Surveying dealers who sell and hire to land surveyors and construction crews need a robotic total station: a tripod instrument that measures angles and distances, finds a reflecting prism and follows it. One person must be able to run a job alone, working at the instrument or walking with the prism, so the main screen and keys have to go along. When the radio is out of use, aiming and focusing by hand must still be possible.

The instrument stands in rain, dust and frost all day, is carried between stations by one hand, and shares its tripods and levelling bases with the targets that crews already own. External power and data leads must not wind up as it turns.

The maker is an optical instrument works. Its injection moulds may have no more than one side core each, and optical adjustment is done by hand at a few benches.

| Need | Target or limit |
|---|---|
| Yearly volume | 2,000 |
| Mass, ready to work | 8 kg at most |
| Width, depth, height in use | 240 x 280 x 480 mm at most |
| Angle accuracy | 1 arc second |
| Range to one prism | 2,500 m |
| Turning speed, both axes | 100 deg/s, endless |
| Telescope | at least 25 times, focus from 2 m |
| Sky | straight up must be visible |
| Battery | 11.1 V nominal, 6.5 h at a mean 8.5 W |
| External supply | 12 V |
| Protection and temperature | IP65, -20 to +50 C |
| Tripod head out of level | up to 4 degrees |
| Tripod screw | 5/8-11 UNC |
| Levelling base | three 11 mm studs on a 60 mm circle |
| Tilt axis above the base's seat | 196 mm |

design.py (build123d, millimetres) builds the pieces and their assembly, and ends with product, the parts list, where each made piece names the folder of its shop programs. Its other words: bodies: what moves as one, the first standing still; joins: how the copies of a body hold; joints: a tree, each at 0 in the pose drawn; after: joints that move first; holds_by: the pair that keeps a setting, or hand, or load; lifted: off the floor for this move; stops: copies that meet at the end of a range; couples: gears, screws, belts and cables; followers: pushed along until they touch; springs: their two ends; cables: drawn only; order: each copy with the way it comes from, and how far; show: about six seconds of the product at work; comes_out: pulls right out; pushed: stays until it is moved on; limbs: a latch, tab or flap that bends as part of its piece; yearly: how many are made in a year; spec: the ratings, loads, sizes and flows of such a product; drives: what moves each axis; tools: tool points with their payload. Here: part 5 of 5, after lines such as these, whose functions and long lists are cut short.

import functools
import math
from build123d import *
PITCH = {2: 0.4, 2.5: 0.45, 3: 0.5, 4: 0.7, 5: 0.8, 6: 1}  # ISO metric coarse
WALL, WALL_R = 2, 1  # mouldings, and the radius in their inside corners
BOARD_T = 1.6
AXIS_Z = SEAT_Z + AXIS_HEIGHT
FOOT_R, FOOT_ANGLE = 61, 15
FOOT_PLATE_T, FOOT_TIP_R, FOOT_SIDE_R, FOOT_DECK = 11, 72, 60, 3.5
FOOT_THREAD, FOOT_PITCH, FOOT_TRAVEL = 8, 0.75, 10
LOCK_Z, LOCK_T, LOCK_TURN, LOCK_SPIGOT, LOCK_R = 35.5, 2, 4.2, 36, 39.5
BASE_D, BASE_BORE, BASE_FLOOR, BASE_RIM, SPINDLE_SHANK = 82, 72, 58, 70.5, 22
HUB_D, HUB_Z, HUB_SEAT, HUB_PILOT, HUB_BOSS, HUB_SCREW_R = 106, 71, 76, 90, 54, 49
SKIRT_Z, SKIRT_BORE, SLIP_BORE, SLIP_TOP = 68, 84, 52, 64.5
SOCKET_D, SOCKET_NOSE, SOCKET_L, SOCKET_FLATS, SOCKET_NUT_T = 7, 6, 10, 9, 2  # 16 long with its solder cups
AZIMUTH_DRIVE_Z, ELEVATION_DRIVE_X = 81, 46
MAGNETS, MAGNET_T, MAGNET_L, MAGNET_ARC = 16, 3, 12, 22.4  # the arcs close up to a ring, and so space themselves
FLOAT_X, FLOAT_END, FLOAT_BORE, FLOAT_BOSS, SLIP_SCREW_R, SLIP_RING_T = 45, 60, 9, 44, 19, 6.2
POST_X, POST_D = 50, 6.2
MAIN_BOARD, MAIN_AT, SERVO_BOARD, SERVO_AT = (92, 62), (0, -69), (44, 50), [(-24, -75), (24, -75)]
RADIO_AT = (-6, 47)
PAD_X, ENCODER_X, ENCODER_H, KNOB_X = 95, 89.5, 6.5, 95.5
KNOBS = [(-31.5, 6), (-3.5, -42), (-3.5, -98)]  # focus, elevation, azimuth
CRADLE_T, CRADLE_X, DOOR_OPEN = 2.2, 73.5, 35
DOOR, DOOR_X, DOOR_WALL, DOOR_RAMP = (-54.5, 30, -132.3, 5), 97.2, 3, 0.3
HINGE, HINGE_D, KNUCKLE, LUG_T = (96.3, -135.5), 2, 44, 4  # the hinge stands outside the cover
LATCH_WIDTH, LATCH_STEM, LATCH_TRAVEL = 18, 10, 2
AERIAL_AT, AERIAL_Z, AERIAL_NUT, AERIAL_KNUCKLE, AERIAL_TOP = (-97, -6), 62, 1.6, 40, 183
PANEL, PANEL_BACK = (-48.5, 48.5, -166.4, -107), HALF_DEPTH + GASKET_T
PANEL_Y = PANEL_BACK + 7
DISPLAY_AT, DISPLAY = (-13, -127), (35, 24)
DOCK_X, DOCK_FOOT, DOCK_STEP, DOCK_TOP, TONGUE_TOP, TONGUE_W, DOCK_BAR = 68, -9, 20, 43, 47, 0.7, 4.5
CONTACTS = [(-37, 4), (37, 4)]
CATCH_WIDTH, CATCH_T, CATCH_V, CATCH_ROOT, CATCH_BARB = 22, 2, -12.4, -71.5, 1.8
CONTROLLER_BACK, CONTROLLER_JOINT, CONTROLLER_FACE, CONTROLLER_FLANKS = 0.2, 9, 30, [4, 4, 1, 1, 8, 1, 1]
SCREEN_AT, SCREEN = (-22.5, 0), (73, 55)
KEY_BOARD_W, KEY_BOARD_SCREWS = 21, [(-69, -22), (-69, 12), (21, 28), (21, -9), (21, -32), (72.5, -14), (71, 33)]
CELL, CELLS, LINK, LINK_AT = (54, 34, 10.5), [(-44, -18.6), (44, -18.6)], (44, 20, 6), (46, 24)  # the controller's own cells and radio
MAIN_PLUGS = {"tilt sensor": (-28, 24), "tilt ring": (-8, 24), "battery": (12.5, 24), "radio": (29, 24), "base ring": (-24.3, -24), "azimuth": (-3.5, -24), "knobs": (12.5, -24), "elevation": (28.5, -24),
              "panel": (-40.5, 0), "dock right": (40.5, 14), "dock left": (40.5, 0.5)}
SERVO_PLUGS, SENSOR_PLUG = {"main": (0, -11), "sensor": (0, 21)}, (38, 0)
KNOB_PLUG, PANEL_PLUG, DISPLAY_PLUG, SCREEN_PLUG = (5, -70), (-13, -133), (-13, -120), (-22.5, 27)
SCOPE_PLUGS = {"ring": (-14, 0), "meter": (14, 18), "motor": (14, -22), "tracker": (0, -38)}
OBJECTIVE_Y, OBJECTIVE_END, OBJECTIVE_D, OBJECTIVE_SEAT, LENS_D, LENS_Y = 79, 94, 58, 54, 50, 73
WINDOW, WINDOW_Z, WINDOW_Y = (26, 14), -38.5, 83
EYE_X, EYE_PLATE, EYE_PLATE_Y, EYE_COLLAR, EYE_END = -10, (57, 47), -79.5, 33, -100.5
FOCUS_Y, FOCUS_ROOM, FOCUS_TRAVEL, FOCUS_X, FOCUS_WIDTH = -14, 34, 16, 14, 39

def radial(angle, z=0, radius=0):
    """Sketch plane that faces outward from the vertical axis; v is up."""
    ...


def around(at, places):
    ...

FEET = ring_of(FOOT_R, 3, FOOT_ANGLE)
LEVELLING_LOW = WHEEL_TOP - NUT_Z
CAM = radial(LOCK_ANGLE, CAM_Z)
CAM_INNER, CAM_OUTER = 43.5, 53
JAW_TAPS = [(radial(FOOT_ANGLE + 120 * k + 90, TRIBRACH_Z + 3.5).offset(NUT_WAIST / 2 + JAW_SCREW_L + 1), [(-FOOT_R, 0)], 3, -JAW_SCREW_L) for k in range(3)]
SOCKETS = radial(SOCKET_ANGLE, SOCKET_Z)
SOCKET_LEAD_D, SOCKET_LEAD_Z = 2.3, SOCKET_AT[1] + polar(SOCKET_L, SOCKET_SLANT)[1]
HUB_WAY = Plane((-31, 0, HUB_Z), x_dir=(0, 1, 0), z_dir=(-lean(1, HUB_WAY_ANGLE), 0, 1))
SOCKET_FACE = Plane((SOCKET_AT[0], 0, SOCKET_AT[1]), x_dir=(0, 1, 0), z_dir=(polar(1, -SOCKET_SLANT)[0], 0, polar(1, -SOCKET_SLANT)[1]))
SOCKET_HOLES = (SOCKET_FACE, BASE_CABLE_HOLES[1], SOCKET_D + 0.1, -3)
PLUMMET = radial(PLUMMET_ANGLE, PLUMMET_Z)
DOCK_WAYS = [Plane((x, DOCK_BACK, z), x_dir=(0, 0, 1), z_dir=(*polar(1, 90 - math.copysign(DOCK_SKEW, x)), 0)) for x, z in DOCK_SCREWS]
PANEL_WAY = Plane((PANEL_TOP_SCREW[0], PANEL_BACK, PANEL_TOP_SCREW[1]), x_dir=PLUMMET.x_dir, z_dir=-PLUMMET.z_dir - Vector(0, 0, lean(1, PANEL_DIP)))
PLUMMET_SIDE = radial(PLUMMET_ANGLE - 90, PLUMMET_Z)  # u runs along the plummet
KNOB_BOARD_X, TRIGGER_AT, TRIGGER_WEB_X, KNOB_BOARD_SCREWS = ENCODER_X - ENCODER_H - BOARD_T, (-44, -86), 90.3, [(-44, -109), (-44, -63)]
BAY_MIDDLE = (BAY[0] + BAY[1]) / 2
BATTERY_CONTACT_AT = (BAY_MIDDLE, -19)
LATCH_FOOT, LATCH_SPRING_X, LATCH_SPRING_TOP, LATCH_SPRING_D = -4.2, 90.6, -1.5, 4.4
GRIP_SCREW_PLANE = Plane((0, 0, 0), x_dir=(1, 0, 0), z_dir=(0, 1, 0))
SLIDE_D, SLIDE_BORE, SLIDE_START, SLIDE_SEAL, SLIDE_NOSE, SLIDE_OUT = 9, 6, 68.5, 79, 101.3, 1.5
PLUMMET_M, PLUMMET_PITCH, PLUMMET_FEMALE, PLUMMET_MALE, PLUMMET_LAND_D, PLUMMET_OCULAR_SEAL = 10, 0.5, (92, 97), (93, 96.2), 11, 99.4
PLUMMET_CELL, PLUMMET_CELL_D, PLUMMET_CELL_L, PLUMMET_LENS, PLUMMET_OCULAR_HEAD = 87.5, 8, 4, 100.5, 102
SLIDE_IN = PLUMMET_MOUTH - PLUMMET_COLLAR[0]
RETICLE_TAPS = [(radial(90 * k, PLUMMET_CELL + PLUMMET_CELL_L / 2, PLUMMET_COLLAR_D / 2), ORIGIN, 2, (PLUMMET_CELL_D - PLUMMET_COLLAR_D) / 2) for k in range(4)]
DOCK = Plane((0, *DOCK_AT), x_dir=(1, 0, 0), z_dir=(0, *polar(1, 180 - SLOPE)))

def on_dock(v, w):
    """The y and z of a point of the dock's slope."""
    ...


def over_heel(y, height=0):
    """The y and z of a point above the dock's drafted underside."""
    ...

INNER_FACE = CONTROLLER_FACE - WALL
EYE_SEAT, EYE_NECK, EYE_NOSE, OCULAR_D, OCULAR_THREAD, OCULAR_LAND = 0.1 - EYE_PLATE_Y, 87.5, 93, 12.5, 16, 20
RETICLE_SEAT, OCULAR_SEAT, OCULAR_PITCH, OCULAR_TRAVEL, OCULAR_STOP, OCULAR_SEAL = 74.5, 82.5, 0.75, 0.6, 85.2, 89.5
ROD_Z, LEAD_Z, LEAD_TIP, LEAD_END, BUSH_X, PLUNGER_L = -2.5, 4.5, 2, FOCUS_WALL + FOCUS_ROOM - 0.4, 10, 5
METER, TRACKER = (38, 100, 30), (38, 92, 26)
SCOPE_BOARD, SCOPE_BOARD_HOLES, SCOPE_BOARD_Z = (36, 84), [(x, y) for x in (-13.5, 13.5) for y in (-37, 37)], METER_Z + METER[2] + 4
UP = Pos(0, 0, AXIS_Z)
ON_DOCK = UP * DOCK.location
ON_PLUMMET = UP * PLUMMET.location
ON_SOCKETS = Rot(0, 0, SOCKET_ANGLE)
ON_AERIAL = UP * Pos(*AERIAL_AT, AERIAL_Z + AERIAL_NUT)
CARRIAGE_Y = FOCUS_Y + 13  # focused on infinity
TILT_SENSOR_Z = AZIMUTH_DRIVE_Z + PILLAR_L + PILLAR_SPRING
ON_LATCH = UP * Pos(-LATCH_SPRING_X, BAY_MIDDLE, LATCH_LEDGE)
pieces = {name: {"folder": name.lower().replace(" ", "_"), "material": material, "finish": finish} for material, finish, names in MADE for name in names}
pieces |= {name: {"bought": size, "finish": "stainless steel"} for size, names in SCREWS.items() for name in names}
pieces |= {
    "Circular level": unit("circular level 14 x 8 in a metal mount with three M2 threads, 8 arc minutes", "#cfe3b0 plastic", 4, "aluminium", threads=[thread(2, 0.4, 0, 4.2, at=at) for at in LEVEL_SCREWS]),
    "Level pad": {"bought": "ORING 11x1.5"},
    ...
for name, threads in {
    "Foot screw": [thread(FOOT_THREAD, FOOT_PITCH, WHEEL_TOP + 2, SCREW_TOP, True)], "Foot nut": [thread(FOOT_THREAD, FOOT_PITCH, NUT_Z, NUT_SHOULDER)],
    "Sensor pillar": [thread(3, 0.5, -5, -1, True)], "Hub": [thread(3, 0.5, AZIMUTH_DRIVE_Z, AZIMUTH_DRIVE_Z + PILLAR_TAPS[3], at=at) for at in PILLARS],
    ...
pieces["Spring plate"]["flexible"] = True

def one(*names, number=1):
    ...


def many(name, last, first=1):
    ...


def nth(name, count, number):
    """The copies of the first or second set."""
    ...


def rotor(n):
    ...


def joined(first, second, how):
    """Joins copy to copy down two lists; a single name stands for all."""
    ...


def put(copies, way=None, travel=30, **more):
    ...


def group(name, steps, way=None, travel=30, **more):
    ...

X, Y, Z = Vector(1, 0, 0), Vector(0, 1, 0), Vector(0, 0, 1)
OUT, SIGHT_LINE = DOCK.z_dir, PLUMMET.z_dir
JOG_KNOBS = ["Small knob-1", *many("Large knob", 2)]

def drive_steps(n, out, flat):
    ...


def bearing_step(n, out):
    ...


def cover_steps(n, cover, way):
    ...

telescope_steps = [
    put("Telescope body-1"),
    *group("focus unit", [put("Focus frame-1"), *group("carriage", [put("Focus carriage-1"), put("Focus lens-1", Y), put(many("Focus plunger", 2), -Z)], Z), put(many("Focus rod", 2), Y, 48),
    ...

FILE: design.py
# The top cover goes on once the slip ring's plug has come through the trunnion to the telescope board.
frame_steps = [
    put("Frame-1"), put("Panel gasket-1", Y),
    *group("panel", [put("Front panel-1"), put(one("Front display", "Panel keys"), -Y), put("Panel board-1", -Y), put(many("Panel board screw", 2), -Y)], Y),
    put(many("Panel screw", 2), -Y, 140), put(many("Panel screw", 5, 3), -Y, 15), put("Panel top screw-1", PANEL_WAY.z_dir, 15),
    *group("telescope", telescope_steps, Z, 180),
    put("Drive trunnion-1", X, 55), put(nth("Trunnion screw", 4, 1), X, 55), put("Float trunnion-1", -X, 55), put(nth("Trunnion screw", 4, 2), -X, 55),
    *group("drive housing", [put("Drive housing-1"), put("Axis seal-1", -X)], X, 50), put(nth("Housing screw", 4, 1), X),
    *group("float housing", [put("Float housing-1"), put("Axis seal-2", X)], -X, 50), put(nth("Housing screw", 4, 2), -X),
    bearing_step(2, X), put("Wave spring-2", -X), bearing_step(3, -X), put("Shaft nut-3", -X), *drive_steps(2, X, -Z),
    put(one("Tilt slip ring stator", "Tilt slip ring rotor"), -X), put(many("Slip ring screw", 3), -X), *cover_steps(1, "Top cover-1", Z),
    put(many("Servo board", 2), X), put(many("Board screw", 6), X), put(one("Main board", "Radio"), -X), put(many("Board screw", 10, 7) + many("Sensor module screw", 2), -X)]
# The plummet goes in last and comes out whole through the front panel once its two set screws are slack; the frame then lifts off the hub.
plummet_steps = [
    put("Plummet tube-1"), put("Plummet prism-1", -SIGHT_LINE), put("Plummet objective-1", SIGHT_LINE, 40), put("Plummet seal-1", SIGHT_LINE),
    *group("plummet slide", [put("Plummet slide-1"), put("Slide seal-1", -SIGHT_LINE), put("Plummet reticle-1", SIGHT_LINE),
                             *(put(f"Reticle screw-{n}", PLUMMET.from_local_coords(tap[0].z_dir) - PLUMMET.origin, 10) for n, tap in enumerate(RETICLE_TAPS, 1))], SIGHT_LINE),
    put("Slide key-1", -Z, 10),
    *group("plummet ocular", [put("Plummet ocular-1"), put("Plummet ocular seal-1", -SIGHT_LINE), put("Plummet lens-1", SIGHT_LINE), put("Plummet ring-1", SIGHT_LINE)], SIGHT_LINE)]
controller_steps = [
    put("Controller front-1"), put(one("Screen", "Keymat", "Power key"), -OUT), put("Controller board-1", -OUT), put(many("Key board screw", 7), -OUT),
    *group("controller back", [put("Controller back-1"), put(many("Contact pads", 2) + ["Shell gasket-1"], OUT), put(many("Controller battery", 2) + ["Controller radio-1"], OUT), put(one("Controller hook", "Controller keeper"), -OUT), put(many("Hook screw", 5), -OUT)], -OUT),
    put(many("Shell screw", 8), -OUT)]
TONGUE_TIP = list((ON_DOCK * Pos(0, TONGUE_TOP, TONGUE_W)).position)
SOCKET_WAY = (ON_SOCKETS * Pos(SOCKET_FACE.z_dir)).position
# The slip ring is glued to the hub in the open, and its lead gets its plug after the bush; the hub is then warmed, and drops over its bearing.
order = [
    put("Base-1"), put("Spindle-1", Z), put("Plummet window-1", -Z), put(many("Stud", 3), -Z), put("Azimuth seal-1", Z, 70), put(one("Lower bearing inner", "Lower bearing outer"), Z, 70),
    *group("hub", [put("Hub-1"), put("Bearing liner-1", Z), put("Cable bush-1", HUB_WAY.z_dir), put(one("Azimuth slip ring stator", "Azimuth slip ring rotor"), -Z)], Z, 70),
    put("Wave spring-1", Z), bearing_step(1, Z), *drive_steps(1, Z, X), put(many("Sensor pillar", 3), Z),
    put(many("Sensor spring", 3), Z), put("Tilt sensor-1", Z), put(many("Sensor adjusting screw", 3), Z),
    *group("frame", frame_steps, Z, 70), put(many("Hub screw", 6), -Z),
    *group("sockets", [put("Socket housing-1"), put(many("Base socket", 2), path=[list(-SOCKET_WAY * (SOCKET_NOSE + WALL + 0.1)), list(-SOCKETS.z_dir * 25)]), put(many("Socket nut", 2), SOCKET_WAY),
                       put("Socket gasket-1", -SOCKETS.z_dir)], SOCKETS.z_dir),
    put(many("Socket screw", 2), SOCKETS.z_dir), put(many("Socket cap", 2), SOCKET_WAY),
    *group("plummet", plummet_steps, SIGHT_LINE, 100), put(many("Plummet clamp screw", 2), PLUMMET_SIDE.z_dir, 15), put("Dock gasket-1", -Y),
    *group("dock", [put("Dock-1"), put(many("Dock contacts", 2), OUT), put("Dock catch-1", Y, 40)], -Y),
    *(put(f"Dock screw-{n}", way.z_dir, 15) for n, way in enumerate(DOCK_WAYS, 1)),
    put("Cover gasket-1", X),
    *group("knob cover", [put("Right cover-1"), put("Trigger key-1", -X),
                          *group("knob board", [put("Knob board-1"), *(put(one("Knob encoder", "Encoder shaft", number=n), X) for n in (1, 2, 3))], -X, 40),
                          put(many("Encoder nut", 3), X), put(many("Knob board screw", 2), -X),
                          *(step for n, knob in enumerate(JOG_KNOBS, 1) for step in group(f"knob {n}", [put(knob), put(f"Knob ring-{n}", -X)], X))], X, 40),
    put("Right guard-1", X, 40), put(nth("Cover screw", 3, 1), X), put("Cover gasket-2", -X),
    *group("battery side", [
        *group("door", [put("Battery door-1"), *group("latch", [put("Door latch-1"), put("Latch spring-1", -Z)], Z), put("Latch pin-1", path=[[0, 15, 0], [15, 0, 0]]), put("Battery pad-1", X), put("Battery-1", X)]),
        *group("battery cover", [put("Left cover-1"), put(one("Battery contacts", "Vent"), X), put("Contact gasket-1", -X), put("Aerial socket-1", path=[[0, 0, -10], [40, 0, 0]]), put("Aerial nut-1", Z)], X,
               aside=dict.fromkeys(one("Door latch", "Latch pin"), [0, 0, -LATCH_TRAVEL])),
        put("Hinge pin-1", -Y, 12), put("Hinge pin-2", Y, 12)], -X, 40),
    put("Left guard-1", -X, 40), put(nth("Cover screw", 3, 2), -X),
    *group("handle", [put("Handle bar-1"), put("Grip-1", X, 130), put("Grip screw-1", GRIP_SCREW_PLANE.z_dir), put("Right leg-1", X), put("Bar screw-1", X), put("Left leg-1", -X), put("Bar screw-2", -X)], Z),
    put(many("Leg screw", 2), Y), put("Right cap-1", X), put("Cap screw-1", X), put("Left cap-1", -X), put("Cap screw-2", -X), put(one("Aerial foot", "Aerial whip"), Z),
    *group("tribrach", [put("Tribrach body-1"), put(many("Foot nut", 3), -Z, 45), put("Level pad-1", Z), put("Circular level-1", Z), put(many("Level screw", 3), -Z), put("Lock detent-1", Z),
                        *(step for n in (1, 2, 3) for step in group(f"foot {n}", [put(f"Foot screw-{n}"), put(f"Foot wheel-{n}", Z, 45)], -Z)),
                        put(many("Stop screw", 3), Z), put(many("Nut cap", 3), Z), *(put(f"Jaw screw-{n}", tap[0].z_dir, 10) for n, tap in enumerate(JAW_TAPS, 1))], -Z),
    put("Ring spring-1", -Z), put("Locking ring-1", -Z, turn={"at": [0, 0, 0], "axis": [0, 0, 1], "angle": -LOCK_TURN}), put("Lock cover-1", -Z), put(many("Lock screw", 3), -Z),
    *group("lock", [put("Lock shaft-1"), put("Lock knob-1", CAM.z_dir), put("Lock spring-1", -CAM.z_dir)], CAM.z_dir),
    put("Lock clip-1", -Z), put("Stop pin-1", path=[list(CAM.x_dir * 6), [0, 0, -15]]),
    *(put(f"{name}-{n}", -radial(FOOT_ANGLE + 120 * (n - 1)).z_dir, 15) for n in (1, 2, 3) for name in ("Spring plate", "Retainer")),
    *group("foot plate", [put("Foot plate-1"), put(many("Foot seat", 3), Z)], -Z), put(many("Retainer screw", 6), -Z),
    *group("controller", controller_steps, path=[list(DOCK.y_dir * 2.1), list(OUT * 40)], turn={"at": TONGUE_TIP, "axis": [1, 0, 0], "angle": -7}),
]

# ---------------------------------------------------------------- wiring
# Rails: PACK 11.1 V 5 A from the battery, or 12 V from the base sockets over the azimuth slip ring; the first comes on three pins a pole, the second on two, and they join by diodes behind 5 A fuses.
#   The trigger or the controller's power key turns on the main board's load switch; the processor holds it on and lets it go. Off, nothing behind it draws current.
#   5 V 2 A from the main board's converter feeds the radio and the tilt sensor, and the dock through a 0.5 A resettable fuse and a switch that is on only while the controller is docked.
#   5 V 1 A from the telescope board's converter, behind a 1 A fuse, feeds the optical modules and the focus motor.
#   3.3 V 0.15 A comes from a regulator on each board that has a processor, but 0.3 A from the converter on the controller's, which also feeds the screen; knob, panel and sensor boards take it over their leads. Off the dock, the controller runs on its own two cells.
#   These charge in the dock at 2 W with the screen off, above freezing and on external power only.
# Windings: each has the three-phase bridge of its servo board (2.5 A, against 1.5 A peak), over the lead that also carries its two read heads. Peak of all loads together: 4.2 A.
# Focus motor: the telescope board's double bridge. Distance meter, tracker and camera: the telescope board, which hangs on the tilt slip ring.
# Knob encoders and trigger: the knob board's lead to the main board. Tilt sensor, radio, front panel and dock contacts: one lead each to the main board.
# External data: RS-232 on two ways of the base sockets, the azimuth slip ring and its lead, against the supply's minus.
# There is no brake and no stop button. The watchdog resets a processor that hangs; its pins then float, the enable line of bridges and laser is pulled low, and the load switch opens.
BEND = 3.2  # in cable diameters
LANE_Z, LOOP_X, WIDE_LOOP_X, PLUG_X = -119, 66, 68, POST_X + BOARD_T + 5.5


def cable(d, body, corners, place=UP):
    """A lead along straight runs, bent at each corner."""
    points = [(place * Pos(*corner)).position for corner in corners]
    ways = [(end - start).normalized() for start, end in zip(points, points[1:])]
    through = [(points[0], ways[0])]
    for corner, come, go in zip(points[1:], ways, ways[1:]):
        reach = BEND * d * math.tan(math.radians(come.get_angle(go)) / 2)
        through += [(corner - come * reach, come), (corner + go * reach, go)]
    return {"d": d, "finish": "black rubber", "through": [[body, list(at), list(way)] for at, way in (*through, (points[-1], ways[-1]))]}


def from_main(plug, d, *corners, loop=LOOP_X):
    y, z = MAIN_AT[0] - MAIN_PLUGS[plug][0], MAIN_AT[1] + MAIN_PLUGS[plug][1]
    return cable(d, "alidade", [(-PLUG_X, y, z), (-loop, y, z), *((x, y if v is None else v, w) for x, v, w in corners)])


def to_servo(at, lane):
    """Across the frame, under the tilt sensor and behind the plummet."""
    y, z = around(at, [SERVO_PLUGS["main"]])[0]
    turn = [(LOOP_X, y, LANE_Z + 6)] if y != lane else []
    return (-LOOP_X, lane, LANE_Z), (LOOP_X, lane, LANE_Z), *turn, (LOOP_X, y, z), (PLUG_X, y, z)


def from_scope(plug, d, *corners):
    (x, y), z = SCOPE_PLUGS[plug], SCOPE_BOARD_Z + BOARD_T + 2
    run = (math.copysign(23.5, x), y, z) if x else (0, -55, z)
    return cable(d, "telescope", [(x, y, z), run, *corners])


FLAT_X, SERVO_TOP, SENSOR_Z = POST_X + BOARD_T + 1, SERVO_AT[0][1] + SERVO_PLUGS["sensor"][1], AZIMUTH_DRIVE_Z + BOARD_T + 1 - AXIS_Z
CONTACT_Y, CONTACT_Z = on_dock(CONTACTS[0][1], -3)
KNOB_PLUG_X = KNOB_BOARD_X + BOARD_T + 2.2
TAIL_Z, TAIL_V = -113.3, 35  # the displays' tails go round their boards, to sockets that a finger reaches
cables = [
    *(cable(SOCKET_LEAD_D, "base", [SOCKET_FACE.from_local_coords((u, v, -SOCKET_L)), (BASE_BORE / 2 - 1.5, u, SOCKET_LEAD_Z)], ON_SOCKETS) for u, v in SOCKET_HOLES[1]),
    from_main("base ring", 3.2, (-WIDE_LOOP_X, None, -120), (-46, 0, -146), *((x, y, z - AXIS_Z) for x, y, z in (HUB_WAY.offset(21.2).origin, HUB_WAY.offset(-2.1).origin, (-29.5, 0, SLIP_TOP))),
              loop=WIDE_LOOP_X),
    from_main("battery", 3, (-LOOP_X - 1.8, None, BATTERY_CONTACT_AT[1] - 2.9)),
    from_main("tilt ring", 2, (-LOOP_X, 4, 0.5 - FLOAT_BOSS / 2)),
    from_main("tilt sensor", 1.5, (-62, 6, -100), (-62, 6, TILT_SENSOR_Z + 3 - AXIS_Z), (-21.2, 6, TILT_SENSOR_Z + 3 - AXIS_Z)),
    from_main("radio", 1.5, (-LOOP_X, None, 15), (-58, -22, 28), (-58, -22, RADIO_AT[1] - 10)),
    cable(1.5, "alidade", [(-POST_X - 12, *RADIO_AT), (*AERIAL_AT, RADIO_AT[1]), (*AERIAL_AT, AERIAL_Z - WALL - 3)]),
    from_main("elevation", 2.5, *to_servo(SERVO_AT[0], SERVO_AT[0][0])),
    from_main("azimuth", 2.5, *to_servo(SERVO_AT[1], -13)),
    cable(1.5, "alidade", [(FLAT_X, SERVO_AT[0][0], SERVO_TOP), (FLAT_X, SERVO_AT[0][0], -45.5), (ELEVATION_DRIVE_X + BOARD_T + 1.2, 0, -45.5), (ELEVATION_DRIVE_X + BOARD_T + 1.2, 0, -SENSOR_PLUG[0])]),
    cable(1.5, "alidade", [(FLAT_X, SERVO_AT[1][0], SERVO_TOP), (FLAT_X, SERVO_AT[1][0], -45.5), (63, 12, -45.5), (63, 12, -130), (63, 0, SENSOR_Z), (SENSOR_PLUG[0], 0, SENSOR_Z)]),
    from_main("knobs", 2.5, (-LOOP_X, -18, LANE_Z), (69, -18, LANE_Z), (69, 19, -88), (69, 19, KNOB_PLUG[1]), (KNOB_PLUG_X, 19, KNOB_PLUG[1]), (KNOB_PLUG_X, *KNOB_PLUG)),
    from_main("panel", 2.5, (-LOOP_X, 48, PANEL_PLUG[1]), (PANEL_PLUG[0], 48, PANEL_PLUG[1]), (PANEL_PLUG[0], PANEL_BACK - BOARD_T - 4.5, PANEL_PLUG[1])),
    *(from_main(plug, 1.8, (-LOOP_X, y, -80), (-LOOP_X, y, z), (x, y, z), (x, y, CONTACT_Z), (x, CONTACT_Y, CONTACT_Z)) for plug, (x, _), y, z in zip(("dock left", "dock right"), CONTACTS, (-47, -53), (-138, -128))),
    cable(0.3, "alidade", [(DISPLAY_AT[0], y, z) for y, z in ((PANEL_Y - WALL - 2.8, TAIL_Z), (PANEL_BACK - BOARD_T - 0.8, TAIL_Z), (PANEL_BACK - BOARD_T - 0.8, DISPLAY_PLUG[1]))]),
    *(cable(1.5, "controller", [(*at, CONTROLLER_BACK + WALL + 2), (*at, KEY_BOARD_W - 4.5)], ON_DOCK) for at in CONTACTS),
    *(cable(1, "controller", [(way * (CELLS[1][0] + CELL[0] / 2), -8, 7.5), (way * 77, -8, 7.5), (way * 77, -8, KEY_BOARD_W - 4.5)], ON_DOCK) for way in (1, -1)),
    cable(1, "controller", [(LINK_AT[0] - LINK[0] / 2, LINK_AT[1], 10), (17, LINK_AT[1], 10), (17, LINK_AT[1], KEY_BOARD_W - 4.5)], ON_DOCK),
    cable(0.3, "controller", [(SCREEN_PLUG[0], v, w) for v, w in ((SCREEN[1] / 2 + 3, INNER_FACE - 3), (TAIL_V, INNER_FACE - 3), (TAIL_V, KEY_BOARD_W - 0.8), (SCREEN_PLUG[1], KEY_BOARD_W - 0.8))], ON_DOCK),
    from_scope("ring", 1.7, (-23.5, 0, 0), (8 - FLOAT_END, 0, 0)),
    from_scope("meter", 1, (23.5, SCOPE_PLUGS["meter"][1], 38), (METER[0] / 2, SCOPE_PLUGS["meter"][1], 38)),
    from_scope("motor", 1, (23.5, -25, LEAD_Z), (FOCUS_X + 5, -25, LEAD_Z)),
    from_scope("tracker", 1.8, (0, -55, 42), (15, -55, 20), (15, -55, -35), (15, -TRACKER[1] / 2, -35)),
    cable(1, "telescope", [(16, TRACKER[1] / 2, WINDOW_Z), (16, 52, WINDOW_Z), (11, 52, WINDOW_Z)]),
]

KNOB_NAMES = ["focus knob", "elevation knob", "azimuth knob"]
CATCH_TURN, LOCK_OPEN, OCULAR_TURN = 7, 180, 360 * OCULAR_TRAVEL / OCULAR_PITCH
product = {
    "name": "Robotic total station",
    "yearly": 2000,
    "pieces": pieces,
    "bodies": {
        "base": one("Base", "Spindle") + rotor(1),  # with the tribrach's body, out of which the instrument lifts once the lock is open
        "foot plate": one("Foot plate") + many("Foot seat", 3) + many("Spring plate", 3) + many("Retainer", 3) + many("Retainer screw", 6),
        **{f"foot screw {n}": one("Foot screw", "Foot wheel", "Stop screw", number=n) for n in (1, 2, 3)},
        "locking ring": one("Locking ring"),
        "lock knob": one("Lock shaft", "Lock knob", "Lock spring", "Lock clip", "Stop pin"),
        "alidade": (one("Hub", "Cable bush", "Lower bearing outer", "Azimuth slip ring rotor", "Frame", "Drive housing", "Float housing", "Tilt slip ring stator", "Main board", "Radio", "Tilt sensor", "Right cover", "Left cover",
                        "Right guard", "Left guard", "Knob board", "Trigger key", "Battery contacts", "Contact gasket", "Vent", "Aerial socket", "Aerial nut", "Aerial foot", "Right leg", "Left leg", "Handle bar", "Grip", "Grip screw",
                        "Right cap", "Left cap", "Panel gasket", "Front panel", "Panel keys", "Front display", "Panel board", "Plummet tube", "Plummet prism", "Plummet objective", "Dock gasket", "Dock",
                        "Dock catch", "Bearing liner", "Plummet seal", "Slide key", "Panel top screw")
                    + [copy for name, count in {"Hub screw": 6, "Bearing outer": 3, "Wave spring": 2, "Sensor board": 2, "Sensor screw": 8, "Winding": 2, "Housing screw": 8, "Slip ring screw": 3, "Servo board": 2,
                                                "Board screw": 10, "Sensor module screw": 2, "Cover gasket": 2, "Cover screw": 6, "Knob encoder": 3, "Encoder nut": 3, "Bar screw": 2, "Leg screw": 2, "Cap screw": 2,
                                                "Panel board screw": 2, "Panel screw": 5, "Dock screw": 4, "Dock contacts": 2, "Hinge pin": 2, "Axis seal": 2, "Read head": 4, "Sensor pillar": 3,
                                                "Sensor spring": 3, "Sensor adjusting screw": 3, "Plummet clamp screw": 2, "Knob board screw": 2}.items() for copy in many(name, count)]),
        "controller": (one("Controller front", "Controller back", "Shell gasket", "Screen", "Keymat", "Power key", "Controller board", "Controller hook", "Controller keeper")
                       + many("Key board screw", 7) + many("Contact pads", 2) + many("Controller battery", 2) + one("Controller radio") + many("Shell screw", 8) + many("Hook screw", 5)),
        "telescope": (one("Telescope body", "Drive trunnion", "Float trunnion", "Tilt slip ring rotor", "Objective cell", "Objective", "Lens ring", "Camera window", "Beam splitter", "Erecting prism", "Focus frame",
                          "Objective seal", "Focus motor", "Eyepiece plate", "Eyepiece barrel", "Ocular stop", "Reticle", "Distance meter", "Tracker", "Camera", "Telescope board", "Balance weight", "Top cover", "Bottom cover")
                      + rotor(2) + one("Bearing inner", "Shaft nut", number=3)
                      + [copy for name, count in {"Trunnion screw": 8, "Telescope gasket": 2, "Telescope screw": 8, "Sight": 2, "Sight screw": 4, "Focus screw": 2, "Module screw": 8, "Telescope board screw": 4,
                                                  "Weight screw": 2, "Focus rod": 2, "Adjuster": 6, "Well plug": 8}.items() for copy in many(name, count)]),
        "focus lens": one("Focus carriage", "Focus lens") + many("Focus plunger", 2),
        "focus rotor": one("Lead screw"),
        "ocular": one("Ocular", "Ocular seal", "Ocular lens", "Eyepiece ring"),
        "plummet slide": one("Plummet slide", "Slide seal", "Plummet reticle") + many("Reticle screw", 4),
        "plummet ocular": one("Plummet ocular", "Plummet ocular seal", "Plummet lens", "Plummet ring"),
        **{name: [knob, *one("Encoder shaft", "Knob ring", number=n)] for n, (name, knob) in enumerate(zip(KNOB_NAMES, JOG_KNOBS), 1)},
        "whip": one("Aerial whip"),
        "door": one("Battery door", "Latch spring", "Battery pad", "Battery"),
        "latch": one("Door latch", "Latch pin"),
    },
    "joins": [
        *joined(many("Foot nut", 3), "Tribrach body-1", "press"), *joined(many("Foot wheel", 3), many("Foot screw", 3), "press"), *joined(many("Nut cap", 3), many("Foot nut", 3), "press"),
        *joined(many("Foot seat", 3), "Foot plate-1", "press"),
        *joined(one("Lock knob", "Stop pin"), "Lock shaft-1", "press"), *joined("Lock clip-1", "Lock shaft-1", "snap"),
        *joined(["Base-1", "Lower bearing inner-1", "Bearing inner-1"], "Spindle-1", "press"), *joined(one("Lower bearing outer", "Cable bush"), "Hub-1", "press"),
        *joined("Plummet window-1", "Spindle-1", "glue"), *joined("Azimuth seal-1", "Base-1", "press"),
        *joined("Bearing liner-1", "Hub-1", "press"), *joined(many("Axis seal", 2), one("Drive housing", "Float housing"), "press"),
        *(join for n in (1, 2) for join in joined(nth("Read head", 2, n), f"Sensor board-{n}", "solder")),
        *joined(many("Bearing inner", 3, 2), one("Drive trunnion", "Float trunnion"), "press"), *joined("Bearing outer-2", "Drive housing-1", "press"),
        *joined(many("Socket cap", 2), many("Base socket", 2), "press"),
        *joined(one("Azimuth slip ring stator", "Azimuth slip ring rotor", "Tilt slip ring rotor"), one("Base", "Hub", "Float trunnion"), "glue"),
        *joined(many("Winding", 2), many("Sensor board", 2), "glue"), *joined(many("Code disc", 2), many("Iron ring", 2), "glue"),
        *(join for n in (1, 2) for join in joined(nth("Magnet", MAGNETS, n), f"Magnet holder-{n}", "glue")),
        *joined(many("Knob encoder", 3), "Knob board-1", "solder"), *joined(JOG_KNOBS, many("Encoder shaft", 3), "press"), *joined(many("Knob ring", 3), JOG_KNOBS, "clamp"),
        *joined(one("Battery contacts", "Contact gasket", "Vent"), "Left cover-1", "glue"), *joined("Battery-1", "Battery door-1", "rests"), *joined("Battery pad-1", "Battery door-1", "glue"),
        *joined("Latch pin-1", "Door latch-1", "press"), *(join for n, cover in enumerate(one("Top cover", "Bottom cover"), 1) for join in joined(nth("Well plug", 4, n), cover, "press")),
        *joined(many("Hinge pin", 2), "Left cover-1", "press"), *joined([*many("Cover gasket", 2), *one("Panel gasket", "Dock gasket")], "Frame-1", "glue"), *joined("Front display-1", "Front panel-1", "glue"),
        *joined(one("Plummet prism", "Plummet objective"), "Plummet tube-1", "glue"), *joined(one("Plummet lens", "Plummet ring"), "Plummet ocular-1", "glue"),
        *joined([*many("Dock contacts", 2), "Dock catch-1"], "Dock-1", "glue"), *joined("Screen-1", "Controller front-1", "glue"), *joined([*many("Contact pads", 2), "Shell gasket-1", *many("Controller battery", 2), "Controller radio-1"], "Controller back-1", "glue"),
        *joined(one("Objective cell", "Camera window", "Beam splitter", "Erecting prism", "Eyepiece plate"), "Telescope body-1", "glue"),
        *joined("Objective-1", "Objective cell-1", "glue"), *joined(many("Adjuster", 6), "Telescope body-1", "glue"),  # locking lacquer, once they are set
        *joined([*many("Focus rod", 2), "Focus motor-1"], "Focus frame-1", "glue"), *joined(one("Focus lens", "Ocular lens", "Camera"), one("Focus carriage", "Ocular", "Tracker"), "glue"),
        *joined("Reticle-1", "Eyepiece barrel-1", "glue"),  # set upright in the tight barrel; its collimation error is measured in both faces and stored, in place of four adjusting screws
        *joined("Eyepiece ring-1", "Ocular-1", "glue"),
    ],
    "joints": [
        {"name": "azimuth", "type": "hinge", "on": "base", "moves": "alidade", "at": [0, 0, HUB_SEAT], "axis": [0, 0, 1]},
        {"name": "elevation", "type": "hinge", "on": "alidade", "moves": "telescope", "at": [0, 0, AXIS_Z], "axis": [1, 0, 0]},
        {"name": "focus", "type": "slide", "on": "telescope", "moves": "focus lens", "at": [FOCUS_X, CARRIAGE_Y, AXIS_Z + ROD_Z], "axis": [0, 1, 0], "range": [FOCUS_Y - CARRIAGE_Y, FOCUS_Y - CARRIAGE_Y + FOCUS_TRAVEL]},
        {"name": "focus rotor", "type": "hinge", "on": "telescope", "moves": "focus rotor", "at": [FOCUS_X, FOCUS_Y, AXIS_Z + LEAD_Z], "axis": [0, 1, 0]},
        {"name": "ocular", "type": "screw", "on": "telescope", "moves": "ocular", "at": [EYE_X, -EYE_NECK, AXIS_Z], "axis": [0, -1, 0], "pitch": OCULAR_PITCH,
         "range": [-OCULAR_TURN, OCULAR_TURN], "holds_by": ["Ocular seal-1", "Eyepiece barrel-1"]},
        {"name": "plummet focus", "type": "slide", "on": "alidade", "moves": "plummet slide", "at": list((ON_PLUMMET * Pos(0, 0, SLIDE_SEAL)).position), "axis": list(SIGHT_LINE),
         "range": [SLIDE_IN, SLIDE_OUT], "holds_by": ["Slide seal-1", "Plummet tube-1"]},
        {"name": "plummet ocular", "type": "screw", "on": "plummet slide", "moves": "plummet ocular", "at": list((ON_PLUMMET * Pos(0, 0, PLUMMET_MALE[0])).position), "axis": list(SIGHT_LINE), "pitch": PLUMMET_PITCH,
         "range": [360 * mm / PLUMMET_PITCH for mm in (SLIDE_NOSE - PLUMMET_OCULAR_HEAD, 4.5)], "comes_out": True, "holds_by": ["Plummet ocular seal-1", "Plummet slide-1"]},
        *({"name": name, "type": "hinge", "on": "alidade", "moves": name, "at": [ENCODER_X, y, AXIS_Z + z], "axis": [1, 0, 0]} for name, (y, z) in zip(KNOB_NAMES, KNOBS)),
        # The door carries the battery in its cradle, and leans out until the cradle meets the bay's ribs.
        {"name": "door", "type": "hinge", "on": "alidade", "moves": "door", "at": [-HINGE[0], BAY_MIDDLE, AXIS_Z + HINGE[1]], "axis": [0, -1, 0], "range": [0, DOOR_OPEN], "after": {"latch": LATCH_TRAVEL},
         "holds_by": ["Door latch-1", "Left cover-1"]},
        {"name": "latch", "type": "slide", "on": "door", "moves": "latch", "at": [-DOOR_X, BAY_MIDDLE, AXIS_Z], "axis": [0, 0, -1], "range": [0, LATCH_TRAVEL]},
        # Once it has swung clear of the catch, the controller lifts off the dock's tongue
        {"name": "controller", "type": "hinge", "on": "alidade", "moves": "controller", "at": TONGUE_TIP, "axis": [-1, 0, 0], "range": [0, 15], "after": {"catch": CATCH_TURN},
         "holds_by": ["Dock catch-1", "Controller keeper-1"]},
        {"name": "aerial", "type": "hinge", "on": "alidade", "moves": "whip", "at": list((ON_AERIAL * Pos(0, 0, AERIAL_KNUCKLE)).position), "axis": [-1, 0, 0], "range": [0, 90],
         "holds_by": ["Aerial whip-1", "Aerial foot-1"]},
        {"name": "lock", "type": "hinge", "on": "base", "moves": "lock knob", "at": list(CAM.offset(CAM_OUTER).origin), "axis": list(-CAM.z_dir), "range": [0, LOCK_OPEN], "holds_by": ["Lock detent-1", "Lock shaft-1"]},
        {"name": "locking ring", "type": "hinge", "on": "base", "moves": "locking ring", "at": [0, 0, LOCK_Z], "axis": [0, 0, 1], "range": [-LOCK_TURN - 0.3, 0]},
        # Each foot screw turns by itself and leans the instrument by up to 5 degrees; here the three turn together
        {"name": "levelling", "type": "slide", "on": "base", "moves": "foot plate", "at": [0, 0, FOOT_PLATE_T], "axis": [0, 0, -1], "range": [LEVELLING_LOW, LEVELLING_LOW + FOOT_TRAVEL], "lifted": True,
         "holds_by": one("Foot screw", "Foot nut")},
        *({"name": f"foot screw {n}", "type": "hinge", "on": "foot plate", "moves": f"foot screw {n}", "at": [*at, FOOT_PLATE_T], "axis": [0, 0, -1], "holds_by": one("Foot screw", "Foot nut", number=n)}
          for n, at in enumerate(FEET, 1)),
    ],

    "stops": [
        *({"joint": "lock", "at": at, "between": ["Stop pin-1", "Tribrach body-1"]} for at in (0, LOCK_OPEN)),
        *({"joint": "ocular", "at": at, "between": ["Ocular-1", "Ocular stop-1"]} for at in (-OCULAR_TURN, OCULAR_TURN)),
        {"joint": "levelling", "at": LEVELLING_LOW, "between": one("Foot wheel", "Foot nut")},
        {"joint": "levelling", "at": LEVELLING_LOW + FOOT_TRAVEL, "between": one("Stop screw", "Foot nut")},
        {"joint": "door", "at": DOOR_OPEN, "between": one("Battery door", "Left cover")},
        {"joint": "latch", "at": 0, "between": one("Latch pin", "Battery door")},
        {"joint": "latch", "at": LATCH_TRAVEL, "between": one("Door latch", "Battery door")},
        {"joint": "plummet focus", "at": SLIDE_IN, "between": one("Plummet slide", "Plummet tube")},
        {"joint": "plummet focus", "at": SLIDE_OUT, "between": one("Plummet slide", "Slide key")},
    ],
    "springs": [{"copy": "Latch spring-1", "from": ["door", list(ON_LATCH.position)], "to": ["latch", [-LATCH_SPRING_X, BAY_MIDDLE, AXIS_Z + LATCH_SPRING_TOP]]}],
    "limbs": [
        {"name": "catch", "of": "Dock catch-1", "box": [[-12, -102, -171], [12, CATCH_ROOT - 1.2, -160]], "at": [0, CATCH_ROOT - 1.2, AXIS_Z + over_heel(CATCH_ROOT, CATCH_T / 2)[1]], "axis": [-1, 0, 0], "range": [0, CATCH_TURN]},
    ],
    "followers": [{"joint": "locking ring", "between": ["Locking ring-1", "Lock shaft-1"], "pushed": True}],
    "couples": [
        {"follows": "focus rotor", "drive": "focus", "ratio": -360 / PITCH[3], "between": ["Lead screw-1", "Focus carriage-1"]},
        *({"follows": f"foot screw {n}", "drive": "levelling", "ratio": 360 / FOOT_PITCH, "between": one("Foot screw", "Foot nut", number=n)} for n in (1, 2, 3)),
    ],
    "drives": [
        {"joint": "azimuth", "by": ["Magnet holder-1", "Winding-1"], "rated": 0.08, "peak": 0.2, "speed": 115, "brake": False},
        {"joint": "elevation", "by": ["Winding-2", "Magnet holder-2"], "rated": 0.08, "peak": 0.2, "speed": 115, "brake": False},
        # The stepper finds its zero by running the carriage against the frame
        {"joint": "focus", "by": ["Focus motor-1", "Lead screw-1"], "rated": 1.5, "peak": 2.5, "speed": 5},
    ],
    "tools": [{"on": "Objective cell-1", "at": [0, OBJECTIVE_END, AXIS_Z], "payload_kg": 0}],
    "cables": cables,
    "order": order,
    "show": [
        {"move": {"azimuth": 60, "elevation": 25, "azimuth knob": 240, "elevation knob": 100}, "seconds": 1.2},
        {"move": {"focus": -10, "focus knob": 180}, "seconds": 2},
        {"move": {"azimuth": 240, "elevation": 155}, "seconds": 2.6},
        {"move": {"azimuth": 360, "elevation": 0, "focus": 0}, "seconds": 2},
    ],
    # Mass: 6.2 kg for the instrument with its battery, 0.7 kg for the tribrach and 0.4 kg for the controller.
    "spec": {"grams": 7300, "volts": 11.1, "watts": 8.5, "ip": 65, "run_hours": 6.5, "mates": [["Foot plate-1", "5/8-11"]]},
}
